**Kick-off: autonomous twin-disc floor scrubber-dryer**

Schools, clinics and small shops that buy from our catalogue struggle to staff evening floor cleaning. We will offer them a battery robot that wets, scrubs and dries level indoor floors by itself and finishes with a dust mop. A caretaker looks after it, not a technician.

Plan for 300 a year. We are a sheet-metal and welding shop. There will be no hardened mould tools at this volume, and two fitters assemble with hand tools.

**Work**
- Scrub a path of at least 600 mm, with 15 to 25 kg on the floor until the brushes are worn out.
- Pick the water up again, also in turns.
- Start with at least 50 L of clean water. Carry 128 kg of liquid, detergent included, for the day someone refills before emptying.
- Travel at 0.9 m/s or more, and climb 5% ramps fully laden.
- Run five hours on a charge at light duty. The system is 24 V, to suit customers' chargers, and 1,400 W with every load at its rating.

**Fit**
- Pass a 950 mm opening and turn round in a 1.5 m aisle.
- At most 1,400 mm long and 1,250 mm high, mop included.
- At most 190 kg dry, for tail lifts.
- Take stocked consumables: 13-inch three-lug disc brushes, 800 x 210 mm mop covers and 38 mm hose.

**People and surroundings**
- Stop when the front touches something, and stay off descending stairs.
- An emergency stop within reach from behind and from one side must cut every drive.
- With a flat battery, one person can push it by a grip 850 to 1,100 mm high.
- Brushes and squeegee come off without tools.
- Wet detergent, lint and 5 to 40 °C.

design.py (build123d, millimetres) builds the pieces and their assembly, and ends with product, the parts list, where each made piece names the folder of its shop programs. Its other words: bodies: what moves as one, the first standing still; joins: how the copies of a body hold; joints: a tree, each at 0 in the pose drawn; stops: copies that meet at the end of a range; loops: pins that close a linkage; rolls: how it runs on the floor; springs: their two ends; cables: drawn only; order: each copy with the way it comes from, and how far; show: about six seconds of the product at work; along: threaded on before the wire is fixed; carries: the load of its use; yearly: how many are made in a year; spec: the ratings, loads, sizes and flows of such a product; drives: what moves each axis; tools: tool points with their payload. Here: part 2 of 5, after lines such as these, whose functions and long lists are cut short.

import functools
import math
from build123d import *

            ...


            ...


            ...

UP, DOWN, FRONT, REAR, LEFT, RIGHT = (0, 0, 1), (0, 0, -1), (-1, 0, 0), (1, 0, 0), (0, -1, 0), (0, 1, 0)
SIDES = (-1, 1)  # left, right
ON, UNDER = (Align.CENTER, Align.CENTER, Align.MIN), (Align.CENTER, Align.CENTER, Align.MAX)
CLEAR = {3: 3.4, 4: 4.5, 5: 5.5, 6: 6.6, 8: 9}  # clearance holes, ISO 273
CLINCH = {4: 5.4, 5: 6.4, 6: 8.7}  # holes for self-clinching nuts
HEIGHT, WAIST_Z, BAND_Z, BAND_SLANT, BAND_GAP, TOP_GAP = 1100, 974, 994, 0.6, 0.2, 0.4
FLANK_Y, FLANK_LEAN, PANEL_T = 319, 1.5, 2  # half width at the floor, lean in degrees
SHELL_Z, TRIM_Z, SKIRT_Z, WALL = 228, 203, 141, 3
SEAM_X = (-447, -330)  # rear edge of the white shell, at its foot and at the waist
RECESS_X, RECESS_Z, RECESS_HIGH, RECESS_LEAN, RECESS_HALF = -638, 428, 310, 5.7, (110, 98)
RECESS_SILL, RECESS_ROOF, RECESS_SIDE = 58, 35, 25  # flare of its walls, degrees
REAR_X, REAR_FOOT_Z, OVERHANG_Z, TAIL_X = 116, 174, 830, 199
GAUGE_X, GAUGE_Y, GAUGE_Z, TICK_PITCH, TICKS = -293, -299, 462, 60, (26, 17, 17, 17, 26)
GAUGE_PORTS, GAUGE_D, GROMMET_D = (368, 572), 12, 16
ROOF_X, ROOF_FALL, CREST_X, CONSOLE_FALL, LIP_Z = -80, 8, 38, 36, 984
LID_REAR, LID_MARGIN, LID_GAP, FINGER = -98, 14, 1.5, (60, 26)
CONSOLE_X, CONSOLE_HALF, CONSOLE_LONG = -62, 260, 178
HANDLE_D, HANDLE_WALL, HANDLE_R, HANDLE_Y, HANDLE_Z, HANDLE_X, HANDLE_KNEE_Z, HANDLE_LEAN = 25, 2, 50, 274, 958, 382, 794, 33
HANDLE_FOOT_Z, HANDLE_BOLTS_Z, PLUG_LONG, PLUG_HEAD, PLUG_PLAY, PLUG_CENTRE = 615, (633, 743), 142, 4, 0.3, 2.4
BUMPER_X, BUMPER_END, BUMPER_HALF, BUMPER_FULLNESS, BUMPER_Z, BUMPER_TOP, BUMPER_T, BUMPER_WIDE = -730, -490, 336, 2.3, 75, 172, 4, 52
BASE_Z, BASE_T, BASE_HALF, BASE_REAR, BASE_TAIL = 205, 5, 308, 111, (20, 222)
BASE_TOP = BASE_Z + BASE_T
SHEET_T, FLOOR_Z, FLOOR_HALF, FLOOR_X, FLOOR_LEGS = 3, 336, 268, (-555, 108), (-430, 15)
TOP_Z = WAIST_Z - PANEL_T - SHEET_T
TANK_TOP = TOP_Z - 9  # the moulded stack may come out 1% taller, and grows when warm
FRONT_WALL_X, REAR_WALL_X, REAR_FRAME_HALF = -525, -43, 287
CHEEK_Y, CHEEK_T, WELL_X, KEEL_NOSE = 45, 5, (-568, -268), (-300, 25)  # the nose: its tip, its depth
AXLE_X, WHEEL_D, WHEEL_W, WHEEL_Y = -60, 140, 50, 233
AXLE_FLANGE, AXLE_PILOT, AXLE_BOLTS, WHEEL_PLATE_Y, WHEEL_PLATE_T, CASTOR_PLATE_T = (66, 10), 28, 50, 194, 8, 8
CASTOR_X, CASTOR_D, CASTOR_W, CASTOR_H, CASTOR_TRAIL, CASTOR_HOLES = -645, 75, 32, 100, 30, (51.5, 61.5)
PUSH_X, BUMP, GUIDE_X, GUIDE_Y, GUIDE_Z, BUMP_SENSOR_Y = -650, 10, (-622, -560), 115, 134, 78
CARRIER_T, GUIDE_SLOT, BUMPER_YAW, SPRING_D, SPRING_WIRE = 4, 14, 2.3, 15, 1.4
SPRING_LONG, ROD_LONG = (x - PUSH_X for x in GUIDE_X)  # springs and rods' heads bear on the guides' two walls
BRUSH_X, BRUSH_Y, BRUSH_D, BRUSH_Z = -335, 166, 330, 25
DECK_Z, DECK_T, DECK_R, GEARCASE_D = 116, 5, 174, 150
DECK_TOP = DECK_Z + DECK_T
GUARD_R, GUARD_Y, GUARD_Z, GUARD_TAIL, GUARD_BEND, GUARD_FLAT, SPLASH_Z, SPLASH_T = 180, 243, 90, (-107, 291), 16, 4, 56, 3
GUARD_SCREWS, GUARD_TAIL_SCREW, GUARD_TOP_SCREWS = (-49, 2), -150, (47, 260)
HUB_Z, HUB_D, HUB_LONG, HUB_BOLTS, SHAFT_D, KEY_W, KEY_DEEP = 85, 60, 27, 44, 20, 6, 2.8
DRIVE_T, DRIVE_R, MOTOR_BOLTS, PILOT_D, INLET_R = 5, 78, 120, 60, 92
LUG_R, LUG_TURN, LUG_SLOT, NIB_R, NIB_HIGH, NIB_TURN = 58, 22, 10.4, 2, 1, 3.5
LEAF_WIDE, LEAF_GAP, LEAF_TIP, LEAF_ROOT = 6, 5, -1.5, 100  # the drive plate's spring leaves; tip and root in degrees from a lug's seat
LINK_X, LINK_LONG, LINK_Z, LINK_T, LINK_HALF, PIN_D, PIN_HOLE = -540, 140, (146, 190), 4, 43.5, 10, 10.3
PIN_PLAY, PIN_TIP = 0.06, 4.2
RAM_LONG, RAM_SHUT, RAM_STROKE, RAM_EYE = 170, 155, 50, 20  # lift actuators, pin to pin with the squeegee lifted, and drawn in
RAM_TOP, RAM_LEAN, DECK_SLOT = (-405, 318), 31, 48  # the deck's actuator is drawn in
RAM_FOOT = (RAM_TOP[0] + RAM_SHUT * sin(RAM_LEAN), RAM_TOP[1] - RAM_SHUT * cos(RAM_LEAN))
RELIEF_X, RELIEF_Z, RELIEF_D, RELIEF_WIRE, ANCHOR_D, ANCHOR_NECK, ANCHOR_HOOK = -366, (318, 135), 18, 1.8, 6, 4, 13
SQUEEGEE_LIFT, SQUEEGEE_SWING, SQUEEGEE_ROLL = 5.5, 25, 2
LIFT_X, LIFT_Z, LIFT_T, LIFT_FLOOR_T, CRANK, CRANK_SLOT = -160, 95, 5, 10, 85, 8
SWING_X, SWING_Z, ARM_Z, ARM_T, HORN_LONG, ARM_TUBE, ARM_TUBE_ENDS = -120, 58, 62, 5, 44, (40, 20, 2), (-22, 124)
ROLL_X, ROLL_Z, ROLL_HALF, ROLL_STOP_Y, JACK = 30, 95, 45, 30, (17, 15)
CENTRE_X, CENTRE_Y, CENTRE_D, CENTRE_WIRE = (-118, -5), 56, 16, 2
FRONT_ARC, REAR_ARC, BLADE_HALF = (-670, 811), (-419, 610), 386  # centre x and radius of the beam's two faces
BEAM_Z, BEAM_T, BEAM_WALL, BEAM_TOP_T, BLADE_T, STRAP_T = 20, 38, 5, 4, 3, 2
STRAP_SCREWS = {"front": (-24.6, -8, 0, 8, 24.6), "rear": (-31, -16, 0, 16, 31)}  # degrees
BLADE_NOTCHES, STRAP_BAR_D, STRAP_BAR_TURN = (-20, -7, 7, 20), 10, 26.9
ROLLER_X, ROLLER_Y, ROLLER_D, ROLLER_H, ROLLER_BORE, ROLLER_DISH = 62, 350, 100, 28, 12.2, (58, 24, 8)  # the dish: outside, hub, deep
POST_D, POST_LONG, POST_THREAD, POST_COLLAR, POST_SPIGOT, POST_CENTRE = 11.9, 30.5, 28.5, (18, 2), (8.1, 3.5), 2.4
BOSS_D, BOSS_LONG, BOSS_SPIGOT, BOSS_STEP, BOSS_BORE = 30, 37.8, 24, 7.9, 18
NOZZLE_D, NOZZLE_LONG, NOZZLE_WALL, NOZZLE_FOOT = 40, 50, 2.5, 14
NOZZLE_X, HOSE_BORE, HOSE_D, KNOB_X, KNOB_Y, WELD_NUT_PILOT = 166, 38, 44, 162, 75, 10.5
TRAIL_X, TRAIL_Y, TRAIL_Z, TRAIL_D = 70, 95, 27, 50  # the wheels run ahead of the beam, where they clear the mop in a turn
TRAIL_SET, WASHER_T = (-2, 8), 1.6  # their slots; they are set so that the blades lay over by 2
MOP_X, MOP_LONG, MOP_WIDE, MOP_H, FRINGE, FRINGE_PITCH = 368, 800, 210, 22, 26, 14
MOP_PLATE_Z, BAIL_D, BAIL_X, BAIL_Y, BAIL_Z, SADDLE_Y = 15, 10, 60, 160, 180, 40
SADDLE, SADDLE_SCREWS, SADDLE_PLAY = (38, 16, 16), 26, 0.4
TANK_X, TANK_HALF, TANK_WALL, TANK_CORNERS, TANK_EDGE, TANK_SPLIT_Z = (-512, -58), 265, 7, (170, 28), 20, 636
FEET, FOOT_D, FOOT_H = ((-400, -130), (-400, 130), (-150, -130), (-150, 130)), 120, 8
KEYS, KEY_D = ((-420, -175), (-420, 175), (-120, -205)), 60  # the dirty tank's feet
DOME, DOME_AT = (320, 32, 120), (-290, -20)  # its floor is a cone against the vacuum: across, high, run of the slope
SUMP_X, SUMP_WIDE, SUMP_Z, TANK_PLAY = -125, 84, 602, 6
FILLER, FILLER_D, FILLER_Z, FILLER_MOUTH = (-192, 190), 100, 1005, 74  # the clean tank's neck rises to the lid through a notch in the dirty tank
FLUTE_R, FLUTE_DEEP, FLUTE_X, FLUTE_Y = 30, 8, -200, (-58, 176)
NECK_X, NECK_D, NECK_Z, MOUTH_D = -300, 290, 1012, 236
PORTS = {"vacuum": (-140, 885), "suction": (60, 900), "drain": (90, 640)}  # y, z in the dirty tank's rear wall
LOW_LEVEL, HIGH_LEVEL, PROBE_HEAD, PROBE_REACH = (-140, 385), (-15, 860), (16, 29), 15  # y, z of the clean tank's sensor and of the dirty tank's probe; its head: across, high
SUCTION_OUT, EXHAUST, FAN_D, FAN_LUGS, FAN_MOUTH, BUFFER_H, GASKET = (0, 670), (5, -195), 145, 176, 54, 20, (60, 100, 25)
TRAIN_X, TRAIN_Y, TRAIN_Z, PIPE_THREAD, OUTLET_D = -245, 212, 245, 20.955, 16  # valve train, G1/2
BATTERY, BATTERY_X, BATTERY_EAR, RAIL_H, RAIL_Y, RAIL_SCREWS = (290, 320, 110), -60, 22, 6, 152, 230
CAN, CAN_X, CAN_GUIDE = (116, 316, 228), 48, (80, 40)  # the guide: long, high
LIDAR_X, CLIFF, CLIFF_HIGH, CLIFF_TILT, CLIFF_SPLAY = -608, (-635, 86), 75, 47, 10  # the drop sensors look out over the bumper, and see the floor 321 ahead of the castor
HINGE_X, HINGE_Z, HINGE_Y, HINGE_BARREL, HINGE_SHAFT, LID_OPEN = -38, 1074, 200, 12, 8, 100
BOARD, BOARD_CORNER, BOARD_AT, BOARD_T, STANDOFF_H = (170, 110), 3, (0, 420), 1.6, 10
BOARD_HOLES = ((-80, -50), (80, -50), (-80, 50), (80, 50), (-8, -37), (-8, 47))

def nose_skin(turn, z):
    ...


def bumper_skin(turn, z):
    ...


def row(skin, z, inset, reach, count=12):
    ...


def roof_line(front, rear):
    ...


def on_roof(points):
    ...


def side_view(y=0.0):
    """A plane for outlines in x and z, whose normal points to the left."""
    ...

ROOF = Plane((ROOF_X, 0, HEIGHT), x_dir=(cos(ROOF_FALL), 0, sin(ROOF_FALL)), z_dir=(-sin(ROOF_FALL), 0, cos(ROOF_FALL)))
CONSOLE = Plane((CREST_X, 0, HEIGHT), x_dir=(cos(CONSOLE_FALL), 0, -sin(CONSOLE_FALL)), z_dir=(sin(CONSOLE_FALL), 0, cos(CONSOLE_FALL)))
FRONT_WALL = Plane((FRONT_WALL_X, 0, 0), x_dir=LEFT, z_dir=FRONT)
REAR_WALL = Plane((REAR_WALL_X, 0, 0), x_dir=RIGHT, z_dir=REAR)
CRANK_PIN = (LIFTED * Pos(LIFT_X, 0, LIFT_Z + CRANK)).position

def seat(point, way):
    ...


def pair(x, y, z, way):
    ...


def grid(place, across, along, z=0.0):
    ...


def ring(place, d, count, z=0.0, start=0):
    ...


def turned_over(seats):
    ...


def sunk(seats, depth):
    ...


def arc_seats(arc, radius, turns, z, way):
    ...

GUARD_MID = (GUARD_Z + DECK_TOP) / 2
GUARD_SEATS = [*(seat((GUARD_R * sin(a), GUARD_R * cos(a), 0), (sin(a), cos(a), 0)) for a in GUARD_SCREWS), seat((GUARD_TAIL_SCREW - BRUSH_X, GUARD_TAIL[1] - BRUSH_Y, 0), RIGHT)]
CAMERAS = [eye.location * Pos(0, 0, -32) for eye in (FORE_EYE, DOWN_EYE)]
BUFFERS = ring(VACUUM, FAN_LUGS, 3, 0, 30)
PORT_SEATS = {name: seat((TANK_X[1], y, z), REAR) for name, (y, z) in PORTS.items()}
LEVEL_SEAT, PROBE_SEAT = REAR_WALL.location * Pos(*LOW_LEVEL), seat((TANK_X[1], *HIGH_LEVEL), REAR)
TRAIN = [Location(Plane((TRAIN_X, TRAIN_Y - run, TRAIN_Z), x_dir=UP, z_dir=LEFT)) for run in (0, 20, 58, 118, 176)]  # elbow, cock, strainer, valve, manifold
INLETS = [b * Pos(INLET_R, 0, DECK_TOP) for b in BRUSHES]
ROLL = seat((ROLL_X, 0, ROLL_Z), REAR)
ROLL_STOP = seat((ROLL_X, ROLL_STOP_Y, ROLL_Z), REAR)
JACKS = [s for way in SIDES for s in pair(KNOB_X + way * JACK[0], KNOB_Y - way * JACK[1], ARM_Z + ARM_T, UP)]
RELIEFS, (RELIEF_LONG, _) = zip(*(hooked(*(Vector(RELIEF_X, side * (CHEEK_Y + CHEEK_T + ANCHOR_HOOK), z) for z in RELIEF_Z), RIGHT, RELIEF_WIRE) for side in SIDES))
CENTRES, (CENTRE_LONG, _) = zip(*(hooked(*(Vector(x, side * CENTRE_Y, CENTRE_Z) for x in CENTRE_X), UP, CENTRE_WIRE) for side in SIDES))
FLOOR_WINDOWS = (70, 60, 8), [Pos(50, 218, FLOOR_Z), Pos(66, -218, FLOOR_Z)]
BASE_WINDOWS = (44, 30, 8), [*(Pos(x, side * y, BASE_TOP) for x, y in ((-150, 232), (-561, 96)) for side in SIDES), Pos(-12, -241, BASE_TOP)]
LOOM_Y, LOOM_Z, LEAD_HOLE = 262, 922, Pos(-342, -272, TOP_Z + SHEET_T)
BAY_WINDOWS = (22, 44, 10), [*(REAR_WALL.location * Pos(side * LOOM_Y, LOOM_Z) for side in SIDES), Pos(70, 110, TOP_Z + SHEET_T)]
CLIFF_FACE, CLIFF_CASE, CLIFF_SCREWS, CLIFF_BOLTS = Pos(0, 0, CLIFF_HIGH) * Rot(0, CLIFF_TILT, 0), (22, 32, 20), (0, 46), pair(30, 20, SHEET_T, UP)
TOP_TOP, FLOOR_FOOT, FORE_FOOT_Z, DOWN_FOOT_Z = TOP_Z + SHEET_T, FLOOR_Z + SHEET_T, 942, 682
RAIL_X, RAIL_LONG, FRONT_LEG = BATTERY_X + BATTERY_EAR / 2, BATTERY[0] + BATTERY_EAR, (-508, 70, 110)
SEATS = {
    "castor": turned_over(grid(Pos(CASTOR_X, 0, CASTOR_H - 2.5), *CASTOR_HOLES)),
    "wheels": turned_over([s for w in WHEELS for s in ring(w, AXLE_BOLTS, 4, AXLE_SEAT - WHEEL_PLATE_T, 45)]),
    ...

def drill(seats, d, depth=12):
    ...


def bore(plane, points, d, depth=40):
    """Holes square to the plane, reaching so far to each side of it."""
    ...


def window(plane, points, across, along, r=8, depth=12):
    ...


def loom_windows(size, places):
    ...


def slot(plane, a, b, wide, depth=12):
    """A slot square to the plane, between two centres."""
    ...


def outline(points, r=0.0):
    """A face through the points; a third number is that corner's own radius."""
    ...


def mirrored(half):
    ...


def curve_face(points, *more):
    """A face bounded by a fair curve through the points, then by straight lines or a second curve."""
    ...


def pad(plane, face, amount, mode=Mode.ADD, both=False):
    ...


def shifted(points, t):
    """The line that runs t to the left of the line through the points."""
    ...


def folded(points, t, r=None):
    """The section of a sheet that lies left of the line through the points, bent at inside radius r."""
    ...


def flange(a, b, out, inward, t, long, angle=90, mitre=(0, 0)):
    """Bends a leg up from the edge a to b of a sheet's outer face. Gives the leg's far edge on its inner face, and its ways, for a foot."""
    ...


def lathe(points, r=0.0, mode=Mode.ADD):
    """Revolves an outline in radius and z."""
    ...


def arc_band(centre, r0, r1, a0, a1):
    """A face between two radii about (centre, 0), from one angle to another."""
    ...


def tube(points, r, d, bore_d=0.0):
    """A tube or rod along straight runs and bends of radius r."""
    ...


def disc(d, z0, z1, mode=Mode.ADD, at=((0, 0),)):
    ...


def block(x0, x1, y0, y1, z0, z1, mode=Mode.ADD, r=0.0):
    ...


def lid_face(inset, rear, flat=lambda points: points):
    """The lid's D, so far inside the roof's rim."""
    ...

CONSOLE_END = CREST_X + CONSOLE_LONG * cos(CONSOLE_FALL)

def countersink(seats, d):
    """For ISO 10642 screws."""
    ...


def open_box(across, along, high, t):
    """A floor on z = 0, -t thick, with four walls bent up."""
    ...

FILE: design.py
def make_top_frame():
    """Ledge for lid and console, bonded under the roof, with four legs."""
    t, half, under = SHEET_T, CONSOLE_HALF + 7, ROOF.offset(-WALL)
    rim = lid_face(LID_MARGIN - 7.5, ROOF_X - 2, on_roof)
    opening = lid_face(LID_MARGIN + 11, LID_REAR - 6, on_roof)
    edge = on_roof([(FRONT_LEG[0], 0)])[0][0]
    with BuildPart() as frame:
        pad(Plane.XZ, folded(shifted(roof_line(-580, CONSOLE_END - 12)[::-1], WALL), t), half, both=True)
        pad(under, outline([(-600, -300), (-10, -300), (-10, 300), (-600, 300)]) - rim, 6, Mode.SUBTRACT, both=True)
        pad(under, opening - [outline([(-600, side * FRONT_LEG[1]), (edge, side * FRONT_LEG[1]), (edge, side * 300), (-600, side * 300)]) for side in SIDES], 6, Mode.SUBTRACT, both=True)
        block(CONSOLE_X + 9, CREST_X + 6, -HINGE_Y - 2 * t, HINGE_Y + 2 * t, HEIGHT - 30, HEIGHT, Mode.SUBTRACT)
        window(CONSOLE, [(CONSOLE_LONG / 2 + 20, 0)], CONSOLE_LONG + 30, 2 * HINGE_Y + 4 * t, r=0.01, depth=10)
        for side in SIDES:
            y, z = side * (HINGE_Y + 2 * t), HEIGHT - WALL
            leg = flange((CONSOLE_X + 12, y, z), (20, y, z), (0, -side, 0), DOWN, t, z - TOP_TOP - 4 * t)
            flange(*leg, t, 24)
            a, b = (under.from_local_coords((edge, side * y)) for y in FRONT_LEG[1:])
            leg = flange(a, b, under.x_dir, -under.z_dir, t, a.Z - 2 * t * cos(ROOF_FALL) - TOP_TOP - 2 * t, 90 + ROOF_FALL)
            flange(*leg, t, 22)
        bore(Plane.XZ, [(HINGE_X, HINGE_Z)], HINGE_BARREL, HINGE_Y + 5)
        drill(SEATS["top legs"], CLEAR[5], 5)
        drill(SEATS["console"], CLINCH[4], 8)
    return frame.part


HANDLE_SIDE = [(REAR_X + HANDLE_D / 2, HANDLE_FOOT_Z), (REAR_X + HANDLE_D / 2, HANDLE_KNEE_Z), (REAR_X + HANDLE_D / 2 + (HANDLE_Z - HANDLE_KNEE_Z) * tan(HANDLE_LEAN), HANDLE_Z), (HANDLE_X, HANDLE_Z)]
HANDLE_PATH = [(x, side * HANDLE_Y, z) for side in SIDES for x, z in HANDLE_SIDE[::-side]]


def make_handle():
    with BuildPart() as handle:
        tube(HANDLE_PATH, HANDLE_R, HANDLE_D, HANDLE_D - 2 * HANDLE_WALL)
        drill(SEATS["handle"], CLEAR[6], HANDLE_D + 1)
    return handle.part


def make_handle_plug():
    """Closes the tube and bears its bolts."""
    r, head = (HANDLE_D - PLUG_PLAY) / 2 - HANDLE_WALL, HANDLE_D / 2
    with BuildPart() as plug:
        lathe([(0, -PLUG_HEAD), (head - 1, -PLUG_HEAD), (head, 1 - PLUG_HEAD), (head, 0), (r, 0), (r, PLUG_LONG - 1), (r - 1, PLUG_LONG), (PLUG_CENTRE * tan(30), PLUG_LONG), (0, PLUG_LONG - PLUG_CENTRE)])
        bore(Plane.YZ, [(0, z - HANDLE_FOOT_Z) for z in HANDLE_BOLTS_Z], CLEAR[6])
    return plug.part


# ---------------------------------------------------------------- welded chassis

def make_base_plate():
    nose = row(nose_skin, BASE_Z, 8, 64)
    tail = [(SEAM_X[0] + 8, BASE_HALF), (BASE_TAIL[0], BASE_HALF), (BASE_TAIL[0] + 12, BASE_TAIL[1]), (BASE_REAR, BASE_TAIL[1])]
    with BuildPart() as plate:
        pad(Plane.XY.offset(BASE_Z), curve_face(nose, *tail, *((x, -y) for x, y in reversed(tail))), BASE_T)
        top = Plane.XY.offset(BASE_TOP)
        block(*WELL_X, -CHEEK_Y - CHEEK_T, CHEEK_Y + CHEEK_T, BASE_Z, BASE_TOP, Mode.SUBTRACT)
        block(LINK_X + LINK_LONG - 30, RAM_FOOT[0] + 21, -CHEEK_Y - 15, CHEEK_Y + 15, BASE_Z, BASE_TOP, Mode.SUBTRACT, 6)  # room for the deck's cheeks and pins
        window(top, [(RELIEF_X - 4, 0)], RELIEF_D + 18, 2 * (CHEEK_Y + CHEEK_T + ANCHOR_HOOK) + RELIEF_D + 10)
        for side in SIDES:  # the brush motors swing forward as the deck sinks
            slot(top, (BRUSH_X, side * BRUSH_Y), (BRUSH_X - 14, side * BRUSH_Y), 120)
        bore(top, [(LIDAR_X, 0)], 56)
        bore(top, [EXHAUST], 44)
        bore(top, [(TRAIN_X, TRAIN[2].position.Y - 35)], 56)  # strainer bowl
        bore(top, [(TRAIN_X, TRAIN[1].position.Y - 24)], 32)  # handle of the stop cock
        window(top, [(TRAIN_X - 17, 0)], 76, 80)  # solution hoses and the lead of the squeegee's actuator
        loom_windows(*BASE_WINDOWS)
        window(top, [(-60, 0)], 200, 60)
        for name in ("mop lugs", "battery rails", "tank floor", "flank feet", "rear cover foot", "cliff brackets"):
            drill(SEATS[name], 5, 14)
        drill(SEATS["lidar"] + SEATS["water valve"], 4)
        drill(SEATS["battery"], 6, 20)
        drill(SEATS["shell foot"], CLEAR[4])
    return plate.part


def make_spine():
    """Carries the castor, the deck's links and its actuator."""
    low, top = CASTOR_H + CASTOR_PLATE_T, FLOOR_Z - SHEET_T
    with BuildPart() as spine:
        pad(side_view(), outline([(-684, low), (-582, low, 10), (-518, 130, 10), (-488, BASE_Z, 20), (-455, 230, 20), (-312, 230, 8), (-302, BASE_Z), (WELL_X[1] - 0.2, BASE_Z), (WELL_X[1] - 0.2, top, 4), (FLOOR_X[0], top),
                                  (WELL_X[0] + 0.2, top - 15), (WELL_X[0] + 0.2, 162, 6), (PUSH_X + BUMP, 162, 3), (PUSH_X + BUMP, low + 8, 3), (-684, low + 8, 3)]), CHEEK_T / 2, both=True)
        bore(side_view(), [*((LINK_X, z) for z in LINK_Z), RAM_TOP], PIN_HOLE)
        bore(side_view(), [(RELIEF_X, RELIEF_Z[0])], ANCHOR_D)
        window(side_view(), [(-476, 282)], 110, 50, r=20)
    return spine.part


def make_castor_plate():
    with BuildPart() as plate:
        block(-690, -586, -CHEEK_Y - 11, CHEEK_Y + 11, CASTOR_H, CASTOR_H + CASTOR_PLATE_T, r=6)
        drill(SEATS["castor"], 8)
    return plate.part


GUIDE_WIDE = GUIDE_X[1] - GUIDE_X[0]


def make_bumper_guide():
    """The rod lies in level slots: a blow on a corner or from the side turns the bumper, and trips a sensor. The walls stand further apart
    than the bumper's lower edge lies under the rod, so that a low blow does not jam it. The same piece suits both sides."""
    root = CHEEK_Y + CHEEK_T
    with BuildPart() as guide:
        pad(side_view(root), folded([(GUIDE_WIDE / 2, -16), (GUIDE_WIDE / 2, 22), (-GUIDE_WIDE / 2, 22), (-GUIDE_WIDE / 2, -16)], SHEET_T), root - GUIDE_Y - 18)
        window(Plane.YZ, [(GUIDE_Y, 0)], GUIDE_SLOT, PIN_HOLE, r=PIN_HOLE / 2, depth=GUIDE_WIDE)
        bore(Plane.YZ, [(BUMP_SENSOR_Y, 0)], 12)
    return guide.part


def make_wheel_plate():
    low = WHEEL_D / 2 - AXLE_FLANGE[0] / 2 - 3
    with BuildPart() as plate:
        pad(side_view(), outline([(-42, BASE_Z), (-42, low, 30), (42, low, 30), (42, BASE_Z)]), WHEEL_PLATE_T / 2, both=True)
        bore(side_view(), [(0, WHEEL_D / 2)], AXLE_PILOT + 0.3)
        drill(ring(side_view().location * Pos(0, WHEEL_D / 2), AXLE_BOLTS, 4, WHEEL_PLATE_T / 2, 45), CLEAR[6])
        bore(side_view(), [(0, 165)], 30)
    return plate.part


def make_gusset():
    inner, outer = CHEEK_Y + CHEEK_T, WHEEL_PLATE_Y - WHEEL_PLATE_T
    with BuildPart() as gusset:
        pad(Plane.YZ, outline([(inner, BASE_Z - 6), (inner + 6, BASE_Z), (outer - 6, BASE_Z), (outer, BASE_Z - 6), (outer, 108), (outer - 12, 108), (inner, 165)]), CHEEK_T / 2, both=True)
    return gusset.part


def make_keel():
    """Carries the squeegee's lift arm and its actuator. Its nose is welded under the spine's foot, so that the two run as one beam from castor to axle."""
    rear, tip, low = CRANK_PIN.X + RAM_LONG, KEEL_NOSE[0], BASE_Z - KEEL_NOSE[1]
    with BuildPart() as keel:
        pad(side_view(), outline([(tip, BASE_Z), (tip, low, 6), (-206, low, 12), (-204, 150, 20), (LIFT_X - 17, LIFT_Z - 16, 14), (LIFT_X + 17, LIFT_Z - 16, 14), (-122, 158, 15), (rear + 18, 158, 12), (rear + 24, BASE_Z)]), CHEEK_T / 2, both=True)
        bore(side_view(), [(LIFT_X, LIFT_Z), (rear, CRANK_PIN.Z)], PIN_HOLE)
        window(side_view(), [(CRANK_PIN.X - 1, CRANK_PIN.Z)], 48, 26, r=13)
    return keel.part


# ---------------------------------------------------------------- bolted frame

def make_tank_floor():
    t, hat = SHEET_T, [(FLOOR_HALF + 28, BASE_TOP), (FLOOR_HALF - SHEET_T, BASE_TOP), (FLOOR_HALF - SHEET_T, FLOOR_Z - SHEET_T)]
    top = Plane.XY.offset(FLOOR_Z)
    with BuildPart() as floor:
        pad(Plane.YZ.offset(FLOOR_LEGS[0]), folded([*((-y, z) for y, z in hat), *reversed(hat)], t), FLOOR_LEGS[1] - FLOOR_LEGS[0])
        half = FLOOR_HALF - 2 * t
        pad(top, outline([(FLOOR_X[0], -205, 6), (-490, -half, 20), (FLOOR_X[1], -half, 6), (FLOOR_X[1], half, 6), (-490, half, 20), (FLOOR_X[0], 205, 6)]), -t)
        bore(top, FEET, FOOT_D + 2, 4)
        bore(top, [(TRAIN_X, TRAIN_Y)], 42, 4)
        bore(top, [EXHAUST], 46, 4)
        loom_windows(*FLOOR_WINDOWS)
        window(Plane.XZ, [(x, 272) for x in (-320, -110)], 130, 60, r=20, depth=300)
        bore(top, [(s.position.X, s.position.Y) for s in SEATS["battery"]], 12, 4)  # a driver reaches the battery's screws and the outlet's clip
        bore(side_view(FLOOR_HALF), [(TRAIN_X + 16, FLOOR_Z - 19)], 12, 6)
        drill(SEATS["tank floor"], CLEAR[5], 4)
        drill(SEATS["front wall"] + SEATS["rear frame"] + SEATS["can guide"], CLINCH[5], 8)
    return floor.part


def make_front_wall():
    t, x = SHEET_T, FRONT_WALL_X + SHEET_T
    half = [(200, FLOOR_Z + 2 * t), (200, 700), (130, 900), (76, TOP_Z - 2 * t)]
    with BuildPart() as wall:
        pad(FRONT_WALL, outline([*half, *((-u, v) for u, v in reversed(half))]), -t)
        for (u, v), way, long in ((half[0], DOWN, 22), (half[-1], UP, 20)):
            flange((x, -u, v), (x, u, v), way, FRONT, t, long)
        for side in SIDES:
            flange((x, side * 200, FLOOR_Z + 14), (x, side * 200, 700), (0, side, 0), FRONT, t, 20)
        window(FRONT_WALL, [(0, 810)], 150, 120, r=30)
        drill(SEATS["front wall"], CLEAR[5], 4)
        drill(SEATS["top plate"], CLINCH[5], 8)
        drill(SEATS["front units"] + SEATS["camera brackets"], 4, 8)
        drill(SEATS["board"], 3, 16)
    return wall.part


def make_rear_frame():
    t, x, half = SHEET_T, REAR_WALL_X - SHEET_T, REAR_FRAME_HALF
    side = [(REAR_X - PANEL_T, half - 44), (REAR_X - PANEL_T, half), (x, half)]
    with BuildPart() as frame:
        pad(Plane.XY.offset(FLOOR_Z + 2 * t), folded([*side, *((u, -v) for u, v in reversed(side))], t), TOP_Z - FLOOR_Z - 4 * t)
        for z, way in ((FLOOR_Z + 2 * t, DOWN), (TOP_Z - 2 * t, UP)):
            flange((x, -262, z), (x, 262, z), way, REAR, t, 24)
        block(x - 1, x + 40, EXHAUST[1] - 28, EXHAUST[1] + 28, FLOOR_Z - 1, FLOOR_Z + 14, Mode.SUBTRACT)
        block(x - 1, x + 40, PORTS["vacuum"][0] - 84, PORTS["vacuum"][0] + 84, TOP_Z - 14, TOP_Z + 1, Mode.SUBTRACT)
        bore(REAR_WALL, [PORTS["suction"], PORTS["drain"]], HOSE_D + 16, 5)  # room for the tanks' scatter
        bore(REAR_WALL, [HIGH_LEVEL], PROBE_HEAD[0] + 16, 5)
        bore(REAR_WALL, [PORTS["vacuum"]], GASKET[1] + 12, 5)
        loom_windows(BAY_WINDOWS[0], BAY_WINDOWS[1][:2])
        window(REAR_WALL, [(0, 470)], 240, 170, r=30, depth=5)
        window(Plane.XZ, [(35, z) for z in (470, 660, 850)], 90, 140, r=25, depth=300)
        drill([LEVEL_SEAT], 12, 4)
        drill(SEATS["rear frame"], CLEAR[5], 4)
        drill(SEATS["top plate"], CLINCH[5], 8)
        drill(SEATS["rear units"], 4, 8)
        drill(BUFFERS, CLEAR[6], 4)
        drill(sunk(SEATS["handle"], HANDLE_D + PANEL_T), CLINCH[6], 4)
    return frame.part


def make_top_plate():
    """Shut over both bays of electrics. What is spilt under the lid stays inside the dam, and runs down beside the tanks."""
    nose, half = row(nose_skin, TOP_TOP, 6, 80), REAR_FRAME_HALF + 1
    top = Plane.XY.offset(TOP_TOP)
    with BuildPart() as plate:
        pad(top, curve_face(nose, (-300, half), (188, half), (188, -half), (-300, -half)), -SHEET_T)
        bore(top, [(NECK_X + TANK_PLAY, 0)], NECK_D + 2 * TANK_PLAY)  # its front edge backs the dirty tank against the blower's gasket
        bore(top, [FILLER], FILLER_D + TANK_PLAY)
        loom_windows(BAY_WINDOWS[0], BAY_WINDOWS[1][2:])
        drill([LEAD_HOLE], 10)
        drill(SEATS["top plate"], CLEAR[5])
        drill(SEATS["top legs"] + SEATS["flank tops"] + SEATS["rear cover top"], CLINCH[5])
        drill(SEATS["shell top"], CLEAR[4])
    return plate.part


def camera_bracket(points, camera, foot_z):
    with BuildPart() as bracket:
        pad(Plane.XZ, folded(points, PANEL_T), 45, both=True)
        bore(Plane(camera), [(-22.5, 0), (22.5, 0)], CLEAR[3], 3)
        bore(FRONT_WALL, [(-35, foot_z), (35, foot_z)], CLEAR[4], 3)
    return bracket.part


def behind(camera, up):
    """x and z of a point in the plane of a camera's back."""
    p = (camera * Pos(0, up)).position
    return p.X, p.Z


def make_front_camera_bracket():
    knee = behind(CAMERAS[0], 22)
    return camera_bracket([(FRONT_WALL_X - PANEL_T, FORE_FOOT_Z + 10), (FRONT_WALL_X - PANEL_T, knee[1]), knee, behind(CAMERAS[0], -14)], CAMERAS[0], FORE_FOOT_Z)


def make_floor_camera_bracket():
    tip = behind(CAMERAS[1], 14)
    knee = (FRONT_WALL_X - PANEL_T, tip[1] - (FRONT_WALL_X - PANEL_T - tip[0]) * tan(RECESS_ROOF + RECESS_LEAN))
    return camera_bracket([tip, knee, (knee[0], DOWN_FOOT_Z - 10)], CAMERAS[1], DOWN_FOOT_Z)


def make_cliff_bracket():
    knee = (15 * cos(CLIFF_TILT), CLIFF_HIGH - 15 * sin(CLIFF_TILT))
    with BuildPart() as bracket:
        pad(Plane.XZ, folded([(40, SHEET_T), (knee[0], SHEET_T), knee, (-14 * cos(CLIFF_TILT), CLIFF_HIGH + 14 * sin(CLIFF_TILT))], SHEET_T), 30, both=True)
        drill([CLIFF_FACE], 14, 4)
        drill(grid(CLIFF_FACE, *CLIFF_SCREWS), 4, 4)
        drill(CLIFF_BOLTS, CLEAR[5], 4)
    return bracket.part


def make_battery_rail():
    with BuildPart() as rail:
        block(-RAIL_LONG / 2, RAIL_LONG / 2, RAIL_Y - 8, RAIL_Y + 18, 0, 14)
        block(-RAIL_LONG, RAIL_LONG, RAIL_Y - 9, BATTERY[1] / 2 + 0.5, RAIL_H, 15, Mode.SUBTRACT)
        countersink(grid(Pos(0, RAIL_Y, RAIL_H), RAIL_SCREWS, 0), 5)
        drill(grid(Pos(0, RAIL_Y, RAIL_H), BATTERY[0], 0), CLEAR[6])
    return rail.part


def make_can_guide():
    """The can slides into it through the battery door, which keeps it there."""
    t, x, half, z = PANEL_T, CAN_X - CAN[0] / 2 - 1, CAN[1] / 2 + 1, FLOOR_Z + 2 * PANEL_T
    end = x + CAN_GUIDE[0]
    with BuildPart() as guide:
        pad(Plane.XY.offset(z), folded([(end, -half), (x, -half), (x, half), (end, half)], t), CAN_GUIDE[1] - 2 * t)
        for side in SIDES:
            flange((x + 44, side * half, z), (end, side * half, z), DOWN, (0, side, 0), t, 20)
        drill(SEATS["can guide"], CLEAR[5], 4)
    return guide.part


# ---------------------------------------------------------------- bumper carrier

def make_bumper_carrier():
    t, top = CARRIER_T, BUMPER_TOP - BUMPER_T
    fore, aft = row(bumper_skin, top, 10, 46), row(bumper_skin, top, BUMPER_WIDE - 4, 46)
    with BuildPart() as carrier:
        with BuildSketch(Plane.XY.offset(top)):
            add(curve_face(fore, aft[::-1]))
            add(outline([(-690, -GUIDE_Y - 20), (PUSH_X - 2 * t, -GUIDE_Y - 20), (PUSH_X - 2 * t, GUIDE_Y + 20), (-690, GUIDE_Y + 20)]))
        extrude(amount=-t)
        flange((PUSH_X - 2 * t, -GUIDE_Y - 20, top), (PUSH_X - 2 * t, GUIDE_Y + 20, top), REAR, DOWN, t, top - 2 * t - GUIDE_Z + 14)
        bore(Plane.YZ.offset(PUSH_X), [(side * GUIDE_Y, GUIDE_Z) for side in SIDES], 8.4, 5)
        drill(SEATS["bumper"], 4)
    return carrier.part


def coil(d, wire, long, hooks=False):
    r = d / 2 - wire / 2 - 0.2
    end = 2 * r * hooks
    with BuildPart() as spring:
        disc(d, end, long - end)
        disc(d - 2 * wire, end, long - end, Mode.SUBTRACT)
        for tip, root in ((0, end + wire), (long, long - end - wire)) if hooks else ():
            tube([(-r, 0, root), (-r, 0, tip), (r, 0, tip), (r, 0, root)], r - 0.1, wire)
        disc(2 * d, 0, long, Mode.INTERSECT)  # the fitted length runs to the middle of each hook's wire
    return spring.part


def make_bumper_spring():
    return coil(SPRING_D, SPRING_WIRE, SPRING_LONG)


# ---------------------------------------------------------------- scrub deck

def make_deck_plate():
    top = Plane.XY.offset(DECK_TOP)
    with BuildPart() as deck:
        with BuildSketch(top) as plan:
            with Locations(*((BRUSH_X, side * BRUSH_Y) for side in SIDES)):
                Circle(DECK_R)
            with Locations((BRUSH_X, 0)):
                Rectangle(190, 60)
        extrude(amount=-DECK_T)
        bore(top, [(BRUSH_X, side * BRUSH_Y) for side in SIDES], PILOT_D + 0.4)
        drill(SEATS["brush motors"], CLEAR[8])
        drill(SEATS["guard tops"], 5)
        drill(INLETS, 12)
    return deck.part


def make_deck_rim():
    with BuildPart() as rim:
        pad(Plane.XY, arc_band(0, DECK_R - 4 - SHEET_T, DECK_R - 4, -38, 38), 11, both=True)
    return rim.part


def make_deck_cheek():
    x, (ram_x, ram_z), top = LINK_X + LINK_LONG, RAM_FOOT, LINK_Z[1] + 13
    with BuildPart() as cheek:
        pad(side_view(), outline([(x - 24, DECK_TOP), (ram_x + 22, DECK_TOP), (ram_x + 15, top - 3, 10), (x - 16, top, 10)]), CHEEK_T / 2, both=True)
        bore(side_view(), [(x, z) for z in LINK_Z], PIN_HOLE)
        slot(side_view(), RAM_FOOT, (ram_x, ram_z - DECK_SLOT), PIN_HOLE)
        bore(side_view(), [(RELIEF_X, RELIEF_Z[1])], ANCHOR_D)
    return cheek.part


def make_relief_spring():
    return coil(RELIEF_D, RELIEF_WIRE, RELIEF_LONG, hooks=True)


def make_deck_link():
    with BuildPart() as link:
        pad(Plane.YZ.offset(30), folded([(LINK_HALF, -14), (LINK_HALF, 16), (-LINK_HALF, 16), (-LINK_HALF, -14)], LINK_T), LINK_LONG - 60)
        for side in SIDES:
            face = outline([(-13, -14, 10), (LINK_LONG + 13, -14, 10), (LINK_LONG + 13, 13, 10), (LINK_LONG - 24, 13, 3), (LINK_LONG - 24, 6), (24, 6), (24, 13, 3), (-13, 13, 10)])
            pad(side_view(side * (LINK_HALF - LINK_T / 2)), face, LINK_T / 2, both=True)
        bore(Plane.XZ, [(0, 0), (LINK_LONG, 0)], 12, 50)
    return link.part


def pin(grip):
    """With a groove for an E-clip DIN 6799 8 at each end."""
    r = (PIN_D - PIN_PLAY) / 2
    end = [(0, PIN_TIP), (r - 0.8, PIN_TIP), (r, PIN_TIP - 0.8), (r, 1.1), (4, 1.1), (4, 0), (r, 0)]
    with BuildPart() as shaft:
        lathe(end + [(x, -grip - z) for x, z in reversed(end)])
    return shaft.part


PIN_GRIP, CRANK_GRIP = 2 * (CHEEK_Y + CHEEK_T) + 0.8, 2 * LINK_HALF + 0.8
PIVOT_SPACER, CRANK_SPACER = ((d, half - RAM_EYE / 2 - 0.5) for d, half in ((20, CHEEK_Y), (25, LINK_HALF - LIFT_T)))


def make_pivot_pin():
    return pin(PIN_GRIP)


def make_crank_pin():
    return pin(CRANK_GRIP)


def sleeve(d, long):
    with BuildPart() as spacer:
        disc(d, 0, long)
        disc(PIN_HOLE, 0, long, Mode.SUBTRACT)
    return spacer.part


def make_pivot_spacer():
    return sleeve(*PIVOT_SPACER)


def make_crank_spacer():
    """Wide enough to bridge the lift arm's slot and keep the pin square."""
    return sleeve(*CRANK_SPACER)


GUARD_FROM = -math.degrees(math.acos((GUARD_Y - BRUSH_Y) / GUARD_R))
GUARD_TO = math.degrees(math.acos((GUARD_TAIL[1] - BRUSH_Y + GUARD_BEND) / math.hypot(GUARD_R + GUARD_BEND, GUARD_FLAT)) - math.atan(GUARD_FLAT / (GUARD_R + GUARD_BEND)))


def guard_line(inset, start=GUARD_FROM, short=0):
    """Round the brush and back along the tail, so far inside the guard's face; about the brush's axis."""
    r, q, y = GUARD_R - inset, GUARD_BEND + inset, GUARD_TAIL[1] - BRUSH_Y - inset
    at = lambda radius, a: Vector(radius * sin(a), radius * cos(a))
    knee = at(GUARD_R + GUARD_BEND, GUARD_TO) + at(GUARD_FLAT, GUARD_TO + 90)
    return [Edge.make_three_point_arc(at(r, start), at(r, 0), at(r, GUARD_TO)), Edge.make_line(at(r, GUARD_TO), knee - at(q, GUARD_TO)),
            Edge.make_three_point_arc(*(knee - at(q, GUARD_TO * k) for k in (1, 0.5, 0))), Edge.make_line(knee - at(q, 0), (GUARD_TAIL[0] - BRUSH_X - short, y))]


def guard_strip(inset, t, z0, z1, hole, start=GUARD_FROM, short=0):
    near, far = guard_line(inset, start, short), guard_line(inset + t, start, short)
    with BuildPart() as strip:
        pad(Plane.XY.offset(z0), Face(Wire([*near, Edge.make_line(near[-1] @ 1, far[-1] @ 1), *far, Edge.make_line(far[0] @ 0, near[0] @ 0)])), z1 - z0)
        drill(GUARD_SEATS, hole)
    return strip.part


def make_guard_band():
    return guard_strip(0, PANEL_T, GUARD_Z - GUARD_MID, DECK_TOP - GUARD_MID, CLEAR[5])


def make_skirt_strap():
    return guard_strip(PANEL_T + SPLASH_T, SHEET_T, -9, 9, CLEAR[5], GUARD_FROM + 6, 20)


def make_left_skirt():
    return guard_strip(PANEL_T, SPLASH_T, GUARD_MID - DECK_Z + 1, GUARD_MID - SPLASH_Z, CLEAR[5])


def make_right_skirt():
    return guard_strip(PANEL_T, SPLASH_T, SPLASH_Z - GUARD_MID, DECK_Z - 1 - GUARD_MID, CLEAR[5])


def make_guard_top():
    line, inner = guard_line(0), GUARD_Y - BRUSH_Y
    corners = [line[-1] @ 1, Vector((line[-1] @ 1).X, (line[-1] @ 1).Y - 16), Vector(GUARD_R - 4, (line[-1] @ 1).Y - 16), Vector(GUARD_R - 24, inner), line[0] @ 0]
    with BuildPart() as top:
        pad(Plane.XY, Face(Wire([*line, *(Edge.make_line(a, b) for a, b in zip(corners, corners[1:]))])), SHEET_T / 2, both=True)
        bore(Plane.XY, [(way * GUARD_TOP_SCREWS[0], GUARD_TOP_SCREWS[1] - BRUSH_Y) for way in SIDES], CLEAR[5])
    return top.part


def make_brush_hub():
    with BuildPart() as hub:
        r, b = HUB_D / 2, SHAFT_D / 2
        lathe([(b, 0), (r - 0.5, 0), (r, 0.5), (r, HUB_LONG - 0.5), (r - 0.5, HUB_LONG), (b + 0.5, HUB_LONG), (b, HUB_LONG - 0.5)])
        block(0, b + KEY_DEEP, -KEY_W / 2, KEY_W / 2, 0, HUB_LONG, Mode.SUBTRACT)  # keyway DIN 6885
        drill(turned_over(ring(Pos(), HUB_BOLTS, 3, 0, 60)), 6, HUB_LONG)
    return hub.part


def make_drive_plate():
    """Three keyholes take the brush's lugs, and a nib on a spring leaf keeps each lug when the motor stops."""
    slit = DRIVE_R - LEAF_WIDE - LEAF_GAP / 2
    with BuildPart() as plate:
        with BuildSketch() as blank:
            Circle(DRIVE_R)
            Circle(CLEAR[8] / 2, mode=Mode.SUBTRACT)
            with PolarLocations(HUB_BOLTS / 2, 3, 60):
                Circle(CLEAR[6] / 2, mode=Mode.SUBTRACT)
            for a in (0, 120, 240):
                SlotArc(Edge.make_circle(LUG_R, start_angle=a, end_angle=a + LUG_TURN), LUG_SLOT, mode=Mode.SUBTRACT)
                SlotArc(Edge.make_circle(slit, start_angle=a + LUG_TURN, end_angle=a + LEAF_ROOT), LEAF_GAP, mode=Mode.SUBTRACT)
            with PolarLocations(LUG_R, 3, LUG_TURN):
                Circle(8.6, mode=Mode.SUBTRACT)
                Rectangle(slit - LUG_R, LEAF_GAP, align=(Align.MIN, Align.CENTER), mode=Mode.SUBTRACT)
            with PolarLocations(LUG_R, 3, LEAF_TIP):  # frees the leaf's tip; the slot's round end still drives the lug
                Rectangle(DRIVE_R - LUG_R + 1, LEAF_GAP, align=(Align.MIN, Align.CENTER), mode=Mode.SUBTRACT)
            fillet(blank.vertices().sort_by_distance((0, 0, 0))[-6:], 2)
            with PolarLocations(LUG_R + LUG_SLOT / 2 + NIB_R - NIB_HIGH, 3, NIB_TURN):
                Circle(NIB_R)
        extrude(amount=DRIVE_T / 2, both=True)
    return plate.part


# ---------------------------------------------------------------- squeegee

LIFT_FLOOR_Z = SWING_Z - LIFT_FLOOR_T

def make_lift_floor():
    half, root, ear = LINK_HALF - LIFT_T, SWING_X - 8, CENTRE_Y + 10
    with BuildPart() as floor:  # its two ears hold the centring springs
        pad(Plane.XY.offset(LIFT_FLOOR_Z), outline(mirrored([(LIFT_X - 18, half), (root, half), (root, ear, 8), (CENTRE_X[0] + 10, ear, 8), (SWING_X + 20, 14, 8)])), LIFT_FLOOR_T)
        disc(12, LIFT_FLOOR_Z, SWING_Z, Mode.SUBTRACT, [(SWING_X, 0)])
        drill(pair(CENTRE_X[0], CENTRE_Y, SWING_Z, UP), ANCHOR_D)
    return floor.part


def make_lift_arm():
    z, top = LIFT_FLOOR_Z, LIFT_Z + CRANK + 13
    with BuildPart() as arm:  # a bell crank
        pad(side_view(), outline([(LIFT_X - 18, z), (SWING_X - 8, z), (SWING_X - 8, LIFT_Z), (LIFT_X + CRANK_SLOT + 13, top, 10), (LIFT_X - 13, top, 10), (LIFT_X - 18, LIFT_Z)]), LIFT_T / 2, both=True)
        bore(Plane.XZ, [(LIFT_X, LIFT_Z)], 12)
        window(Plane.XZ, [(LIFT_X + CRANK_SLOT / 2, LIFT_Z + CRANK)], CRANK_SLOT + PIN_HOLE, PIN_HOLE, r=PIN_HOLE / 2)
    return arm.part


TRAIL_SEATS = [seat((TRAIL_X, side * TRAIL_Y, TRAIL_Z), (0, side, 0)) for side in SIDES]


def roll_wall(x, way):
    """Bent up from the plate's edge at x, round the roll pivot."""
    flange((x, -ROLL_HALF, ARM_Z), (x, ROLL_HALF, ARM_Z), way, UP, ARM_T, ROLL_Z + 21 - ARM_Z - 2 * ARM_T, mitre=(4, 4))


def make_swing_arm():
    """Its two horns meet the lift arm at the ends of the swing.."""
    horn, top, end = (-HORN_LONG, (LINK_HALF - LIFT_T - 8 - HORN_LONG * sin(SQUEEGEE_SWING)) / cos(SQUEEGEE_SWING)), ARM_Z + ARM_T, ROLL_X - 2 * ARM_T
    half = [(SWING_X + horn[0] - 8, horn[1] + 8, 7.99), (SWING_X + horn[0] + 8, horn[1] + 8), (SWING_X - 10, 27), (SWING_X + 30, 27, 40), (CENTRE_X[1] - 8, CENTRE_Y + 11, 20), (end, CENTRE_Y + 11, 8)]
    with BuildPart() as arm:
        pad(Plane.XY.offset(ARM_Z), outline(mirrored(half)), ARM_T)
        roll_wall(end, REAR)
        disc(BOSS_SPIGOT + 0.2, ARM_Z, top, Mode.SUBTRACT, [(SWING_X, 0)])
        drill(pair(CENTRE_X[1], CENTRE_Y, top, UP), ANCHOR_D, 6)
        drill([ROLL], 12, 6)
        drill([ROLL_STOP], 8, 6)
    return arm.part


def make_rocker():
    """Carries the wheels and the beam. The knobs sit in open slots, so a snagged beam pulls out."""
    t, top, edge, face, tip = ARM_T, ARM_Z + ARM_T, TRAIL_Y - 2 * ARM_T, ROLL_X + ARM_Z - SWING_Z, KNOB_X + JACK[0] + 8
    half = [(face + 2 * t, edge), (TRAIL_X + 26, edge), (KNOB_X - JACK[0] - 6, KNOB_Y + 24, 20), (tip, KNOB_Y + 24, 8), (tip, KNOB_Y - 24, 8), (NOZZLE_X - 42, 30, 15)]
    with BuildPart() as rocker:
        pad(Plane.XY.offset(ARM_Z), outline(mirrored(half)), t)
        roll_wall(face + 2 * t, FRONT)
        for side in SIDES:
            flange((TRAIL_X - 20, side * edge, top), (TRAIL_X + 20, side * edge, top), (0, side, 0), DOWN, t, top - 2 * t - TRAIL_Z + 11, mitre=(8, 8))
            slot(Plane.XY.offset(top), (KNOB_X, side * KNOB_Y), (tip, side * KNOB_Y), CLEAR[8])
        slot(side_view(), *((TRAIL_X, TRAIL_Z + z) for z in TRAIL_SET), 6.2, TRAIL_Y + 1)
        bore(Plane(ROLL), [(0, 0)], BOSS_SPIGOT + 0.2, 12)
        bore(Plane(ROLL_STOP), [(0, 0)], round(CAP_HEAD[8] + 2 * ROLL_STOP_Y * tan(SQUEEGEE_ROLL), 1), 12)  # a screw's head in here ends the roll
        drill(JACKS, 6, 6)
    return rocker.part


def make_centring_spring():
    return coil(CENTRE_D, CENTRE_WIRE, CENTRE_LONG, hooks=True)


def make_arm_tube():
    """Stiffens the swing arm."""
    (wide, high, wall), (x0, x1) = ARM_TUBE, ARM_TUBE_ENDS
    with BuildPart() as box:
        with BuildSketch(Plane.YZ.offset(x0)):
            RectangleRounded(wide, high, 2 * wall)
            RectangleRounded(wide - 2 * wall, high - 2 * wall, wall, mode=Mode.SUBTRACT)
        extrude(amount=x1 - x0)
        bore(Plane.XY, [(0, 0)], BOSS_D + 0.25)
    return box.part


def make_swing_boss():
    bore_r, spigot_r, r = BOSS_BORE / 2, BOSS_SPIGOT / 2, BOSS_D / 2
    with BuildPart() as boss:
        lathe([(bore_r, 0), (spigot_r - 0.5, 0), (spigot_r, 0.5), (spigot_r, BOSS_STEP), (r, BOSS_STEP), (r, BOSS_LONG - 0.5), (r - 0.5, BOSS_LONG), (bore_r, BOSS_LONG)])
    return boss.part


def beam_strip(arc, r0, t, z0, z1, half, screws, hole):
    reach = math.degrees(math.asin(half / arc[1]))
    with BuildPart() as strip:
        pad(Plane.XY.offset(z0), arc_band(arc[0], arc[1] + r0, arc[1] + r0 + t, -reach, reach), z1 - z0)
        drill(arc_seats(arc, arc[1] + r0 + t, STRAP_SCREWS[screws], BEAM_Z + BEAM_T / 2, 1), hole, t + 1)
    return strip.part


BEAM_TOP = BEAM_Z + BEAM_T


def make_beam_front():
    return beam_strip(FRONT_ARC, 0, BEAM_WALL, BEAM_Z, BEAM_TOP, BLADE_HALF - 10, "front", 5)


def make_beam_rear():
    return beam_strip(REAR_ARC, -BEAM_WALL, BEAM_WALL, BEAM_Z, BEAM_TOP, BLADE_HALF - 10, "rear", 5)


def make_front_strap():
    return beam_strip(FRONT_ARC, -BLADE_T - STRAP_T, STRAP_T, BEAM_Z, BEAM_TOP, BLADE_HALF - 14, "front", CLEAR[5])


def make_strap_bar():
    """Rounds off and stiffens an end of the front strap."""
    with BuildPart() as bar:
        disc(STRAP_BAR_D, 0, BEAM_T)
    return bar.part


def make_rear_strap():
    return beam_strip(REAR_ARC, BLADE_T, STRAP_T, BEAM_Z, BEAM_TOP, BLADE_HALF - 14, "rear", CLEAR[5])


def make_front_blade():
    with BuildPart() as blade:
        add(beam_strip(FRONT_ARC, -BLADE_T, BLADE_T, 0, BEAM_TOP, BLADE_HALF + 4, "front", CLEAR[5]))
        for place in arc_seats(FRONT_ARC, FRONT_ARC[1], BLADE_NOTCHES, 0, 1):  # water passes in here
            with Locations(Pos(place.position) * Rot(0, 0, math.degrees(math.atan2(place.position.Y, place.position.X - FRONT_ARC[0])))):
                Box(12, 5, 20, mode=Mode.SUBTRACT)
    return blade.part


def make_rear_blade():
    return beam_strip(REAR_ARC, 0, BLADE_T, 0, BEAM_TOP, BLADE_HALF + 2, "rear", CLEAR[5])


def make_beam_top():
    half, top = BLADE_HALF - 10, Plane.XY.offset(BEAM_TOP)
    with BuildPart() as plate:
        with BuildSketch(top):
            with Locations((REAR_ARC[0], 0)):
                Circle(REAR_ARC[1])
            with Locations((FRONT_ARC[0], 0)):
                Circle(FRONT_ARC[1], mode=Mode.SUBTRACT)
            Rectangle(600, 2 * half, mode=Mode.INTERSECT)
            with Locations(*((ROLLER_X, side * ROLLER_Y) for side in SIDES)):
                Circle(14)
        extrude(amount=BEAM_TOP_T)
        bore(top, [(NOZZLE_X, 0)], NOZZLE_D + 0.3)
        bore(top, [(ROLLER_X, side * ROLLER_Y) for side in SIDES], POST_SPIGOT[0] + 0.2)
        bore(top, [(KNOB_X, side * KNOB_Y) for side in SIDES], WELD_NUT_PILOT + 0.2)
    return plate.part


def make_nozzle():
    with BuildPart() as nozzle:  # for 38 mm suction hose
        r, seat_r = NOZZLE_D / 2, HOSE_BORE / 2
        lathe([(r - NOZZLE_WALL, 0), (r, 0), (r, NOZZLE_FOOT), (seat_r, NOZZLE_FOOT), (seat_r, NOZZLE_LONG - 0.5), (seat_r - 0.5, NOZZLE_LONG), (r - NOZZLE_WALL, NOZZLE_LONG)])
    return nozzle.part


def make_roller_post():
    (spigot_d, deep), (collar_d, high) = POST_SPIGOT, POST_COLLAR
    with BuildPart() as post:
        lathe([(0, -deep), (spigot_d / 2, -deep), (spigot_d / 2, 0), (collar_d / 2, 0), (collar_d / 2, high), (POST_D / 2, high), (POST_D / 2, POST_LONG), (3.1, POST_LONG), (3.1, POST_LONG + 2), (4, POST_LONG + 2),
               (4, POST_LONG + POST_THREAD - 1), (3, POST_LONG + POST_THREAD), (POST_CENTRE * tan(30), POST_LONG + POST_THREAD), (0, POST_LONG + POST_THREAD - POST_CENTRE)])
    return post.part


def make_guard_roller():
    r, (wide, hub, deep) = ROLLER_D / 2, ROLLER_DISH
    with BuildPart() as roller:
        lathe([(ROLLER_BORE / 2, 0), (r - 1.5, 0), (r, 1.5), (r, ROLLER_H - 1.5), (r - 1.5, ROLLER_H), (ROLLER_BORE / 2, ROLLER_H)])
        lathe([(hub / 2, ROLLER_H), (wide / 2, ROLLER_H), (wide / 2, ROLLER_H - deep), (hub / 2, ROLLER_H - deep)], mode=Mode.SUBTRACT)
    return roller.part


# ---------------------------------------------------------------- mop

BAIL_LOW = MOP_PLATE_Z + 4 + BAIL_D / 2
BAIL_SIDE = [(BAIL_X, BAIL_Y + 42, BAIL_Z), (BAIL_X, BAIL_Y, BAIL_Z), (240, BAIL_Y, BAIL_Z), (MOP_X, SADDLE_Y + 28, BAIL_LOW)]
BAIL_PATH = [(x, side * y, z) for side in SIDES for x, y, z in BAIL_SIDE[::-side]]
BAIL_R = 16


def make_mop_bail():
    with BuildPart() as bail:
        tube(BAIL_PATH, BAIL_R, BAIL_D)
    return bail.part


def make_mop_lug():
    y = BAIL_Y + 22
    with BuildPart() as lug:  # about the bail's eye
        pad(Plane.YZ, folded([(y + 34, BASE_Z), (y, BASE_Z), (y, BAIL_Z - 13)], SHEET_T), 19, both=True)
        bore(Plane.XZ.offset(-y), [(0, BAIL_Z)], BAIL_D + 0.5, 5)
        bore(Plane.XY.offset(BASE_Z), [(x, BAIL_Y + 46) for x in (-10, 10)], CLEAR[5], 5)
    return lug.part


def make_mop_plate():
    with BuildPart() as plate:
        with BuildSketch(Plane.XY.offset(MOP_PLATE_Z)):
            with Locations((MOP_X, 0)):
                SlotOverall(MOP_LONG - 80, MOP_WIDE - 80, rotation=90)
        extrude(amount=4)
        drill(SEATS["saddles"], 4, 24)
    return plate.part


def make_mop_saddle():
    with BuildPart() as saddle:
        Box(*SADDLE, align=ON)
        Box(BAIL_D + SADDLE_PLAY, SADDLE[1], BAIL_D + SADDLE_PLAY, align=ON, mode=Mode.SUBTRACT)
        drill(grid(Pos(), SADDLE_SCREWS, 0, SADDLE[2]), CLEAR[4], SADDLE[2])
    return saddle.part


# ---------------------------------------------------------------- tanks

def tank_cone(d, deep, run, inset, root):
    """Points down from z = 0, and is rounded at its tip and its root."""
    r = d / 2
    axis, tip, knee, rim = shifted([(0, -deep), (r - run, -deep), (r, 0), (r + 10, 0)], inset)
    with BuildPart() as cone:
        lathe([axis, (*tip, 9 - inset), (*knee, root + inset), rim, (rim[0], 12), (0, 12)])
    return cone.part


def tank_neck(d, high, inset):
    r, root = d / 2 - inset, d / 2 + 4
    with BuildPart() as neck:
        lathe([(0, -12), (root, -12), (root, -inset), (r, -inset, 2 + inset), (r - 3, high - inset, 10 - inset), (0, high - inset)])
    return neck.part


def tank_plan(inset):
    (x0, x1), half, (fore, aft) = (TANK_X[0] + inset, TANK_X[1] - inset), TANK_HALF - inset, (r - inset for r in TANK_CORNERS)
    return outline([(x0, -half, fore), (x1, -half, aft), (x1, half, aft), (x0, half, fore)])


def sump(inset):
    """Reaches up past the dirty tank's floor, and out past its rear wall."""
    y, half = PORTS["drain"][0], SUMP_WIDE / 2 - inset
    with BuildPart() as well:
        block(SUMP_X + inset, 0, y - half, y + half, SUMP_Z + inset, TANK_SPLIT_Z + 20, r=16 - inset)
        fillet(well.edges().group_by(Axis.Z)[0], 14 - inset)
    return well.part


FLUTES = [*((TANK_X[1] + FLUTE_R - FLUTE_DEEP, y) for y in FLUTE_Y), *((FLUTE_X, side * (TANK_HALF + FLUTE_R - FLUTE_DEEP)) for side in SIDES)]


@functools.cache
def clean_body(inset):
    """Four feet key it into the tank floor; its roof takes the dirty tank's feet and sump."""
    with BuildPart() as body:
        pad(Plane.XY.offset(FLOOR_Z + inset), tank_plan(inset), TANK_SPLIT_Z - FLOOR_Z - 2 * inset)
        fillet(body.edges().group_by(Axis.Z)[0] + body.edges().group_by(Axis.Z)[-1], TANK_EDGE - inset)
        add(sump(-TANK_PLAY - inset), mode=Mode.SUBTRACT)
        fillet(body.edges(Select.NEW), 9 - inset)
        disc(2 * (FLUTE_R + inset), FLOOR_Z, TANK_SPLIT_Z, Mode.SUBTRACT, FLUTES)
        add([Pos(x, y, FLOOR_Z) * tank_cone(FOOT_D, FOOT_H, FOOT_H, inset, 2) for x, y in FEET])
        add([Pos(x, y, TANK_SPLIT_Z) * tank_cone(KEY_D + 6, FOOT_H + 3, FOOT_H + 3, -inset, 10) for x, y in KEYS], mode=Mode.SUBTRACT)
        add(Pos(*FILLER, TANK_SPLIT_Z) * tank_neck(FILLER_D, FILLER_Z - TANK_SPLIT_Z, inset))
    return body.part


@functools.cache
def dirty_body(inset):
    """Fluted and coned against the vacuum; the cone sheds the water to the rim, and so to the sump."""
    with BuildPart() as floor:
        block(TANK_X[0] - 20, 20, -TANK_HALF - 20, TANK_HALF + 20, TANK_SPLIT_Z + inset, TANK_TOP + 20)
        add(sump(inset))
        fillet(floor.edges(Select.NEW), 3 + inset)
    with BuildPart() as body:
        with BuildSketch(Plane.XY.offset(SUMP_Z - 20)) as plan:
            add(tank_plan(inset))
            with Locations(*FLUTES[:3]):
                Circle(FLUTE_R + inset, mode=Mode.SUBTRACT)
            fillet([v for v in plan.vertices() if any(math.dist((v.X, v.Y), at) < FLUTE_R + inset + 1 for at in FLUTES)], TANK_CORNERS[1] - inset)
        extrude(amount=TANK_TOP - inset - SUMP_Z + 20)
        fillet(body.edges().group_by(Axis.Z)[-1], TANK_EDGE - inset)
        add(floor.part, mode=Mode.INTERSECT)
        fillet(body.edges(Select.NEW), 12 - inset)
        slot(Plane.XY, FILLER, (FILLER[0], 2 * TANK_HALF), FILLER_D + 2 * (TANK_PLAY + inset), HEIGHT)
        fillet(body.edges(Select.NEW), 9 - inset)
        add(Pos(*DOME_AT, TANK_SPLIT_Z) * Rot(180, 0, 0) * tank_cone(*DOME, -inset, 20), mode=Mode.SUBTRACT)
        add([Pos(x, y, TANK_SPLIT_Z) * tank_cone(KEY_D, FOOT_H, FOOT_H, inset, 2) for x, y in KEYS])
        add(Pos(NECK_X, 0, TANK_TOP) * tank_neck(NECK_D, NECK_Z - TANK_TOP, inset))
    return body.part


OUTLET_SEAT = seat((TRAIN_X, TRAIN_Y, FLOOR_Z), DOWN)
GAUGE_SEATS = [seat((GAUGE_X, -TANK_HALF, z), LEFT) for z in GAUGE_PORTS]


def make_clean_tank():
    with BuildPart() as tank:
        add(clean_body(0))
        add(clean_body(TANK_WALL), mode=Mode.SUBTRACT)
        drill([Pos(*FILLER, FILLER_Z)], FILLER_MOUTH)
        drill([OUTLET_SEAT], OUTLET_D)
        drill(GAUGE_SEATS, GROMMET_D)
    return tank.part


def make_dirty_tank():
    with BuildPart() as tank:
        add(dirty_body(0))
        add(dirty_body(TANK_WALL), mode=Mode.SUBTRACT)
        drill([seat((NECK_X, 0, NECK_Z), UP)], MOUTH_D)
        drill(PORT_SEATS.values(), HOSE_BORE)
        drill([PROBE_SEAT], GROMMET_D)
    return tank.part


COVER_D, COVER_T, COVER_SEAL = 272, 4, 4


def cover_line(reach):
    """The tank cover's underside, from its grip out to its rim."""
    return [(0, 8), (22, 8), (28, -10), (MOUTH_D / 2 - 7, -10), (MOUTH_D / 2 - 3, COVER_SEAL), (reach, COVER_SEAL)]


def make_tank_cover():
    with BuildPart() as cover:
        revolve(Plane.XZ * folded(cover_line(COVER_D / 2), COVER_T, 2), Axis.Z)
    return cover.part


def make_cover_seal():
    """Full vacuum draws the cover onto it with some 600 N, which squeezes it by a third."""
    with BuildPart() as seal:
        disc(COVER_D - 8, 0, COVER_SEAL)
        disc(MOUTH_D + 2, 0, COVER_SEAL, Mode.SUBTRACT)
    return seal.part


BASKET, BASKET_EYE, BASKET_DROP, STUB_GROOVE = (110, 110, 100), 72, 14, 35.4
STUB_FREE = 3.5  # what hangs on a port keeps so far off the moulded wall, whose thickness varies


def make_debris_basket():
    """Hangs on the suction port."""
    with BuildPart() as basket:
        open_box(*BASKET, 1)
        window(Plane.XY, [(14 * k, 0) for k in range(-3, 4)], 2.5, 84, r=1, depth=2)
        window(Plane.XZ, [(14 * k, 36) for k in range(-3, 4)], 2.5, 50, r=1, depth=60)
        wall, eye = Plane((BASKET[0] / 2, 0, BASKET_EYE), x_dir=UP, z_dir=REAR), STUB_GROOVE + 0.4  # keyhole
        window(wall, [(-BASKET_DROP / 2 - 0.2, 0)], eye + BASKET_DROP, eye, r=eye / 2, depth=2)
        bore(wall, [(-BASKET_DROP, 0)], HOSE_BORE + 1, 2)
    return basket.part


def make_control_board():
    with BuildPart() as board:
        block(-BOARD[0] / 2, BOARD[0] / 2, -BOARD[1] / 2, BOARD[1] / 2, 0, BOARD_T, r=BOARD_CORNER)
        disc(3.2, 0, BOARD_T, Mode.SUBTRACT, BOARD_HOLES)
    return board.part


# ---------------------------------------------------------------- standard fasteners

HEX_KEY, CAP_HEAD = {3: 2, 4: 2.5, 5: 3, 6: 4, 8: 5}, {4: 7, 5: 8.5, 6: 10, 8: 13}
BUTTON_HEAD, TAPPING_HEAD = {3: 5.7, 4: 7.6, 5: 9.5, 6: 10.5, 8: 14}, (8, 3.5)
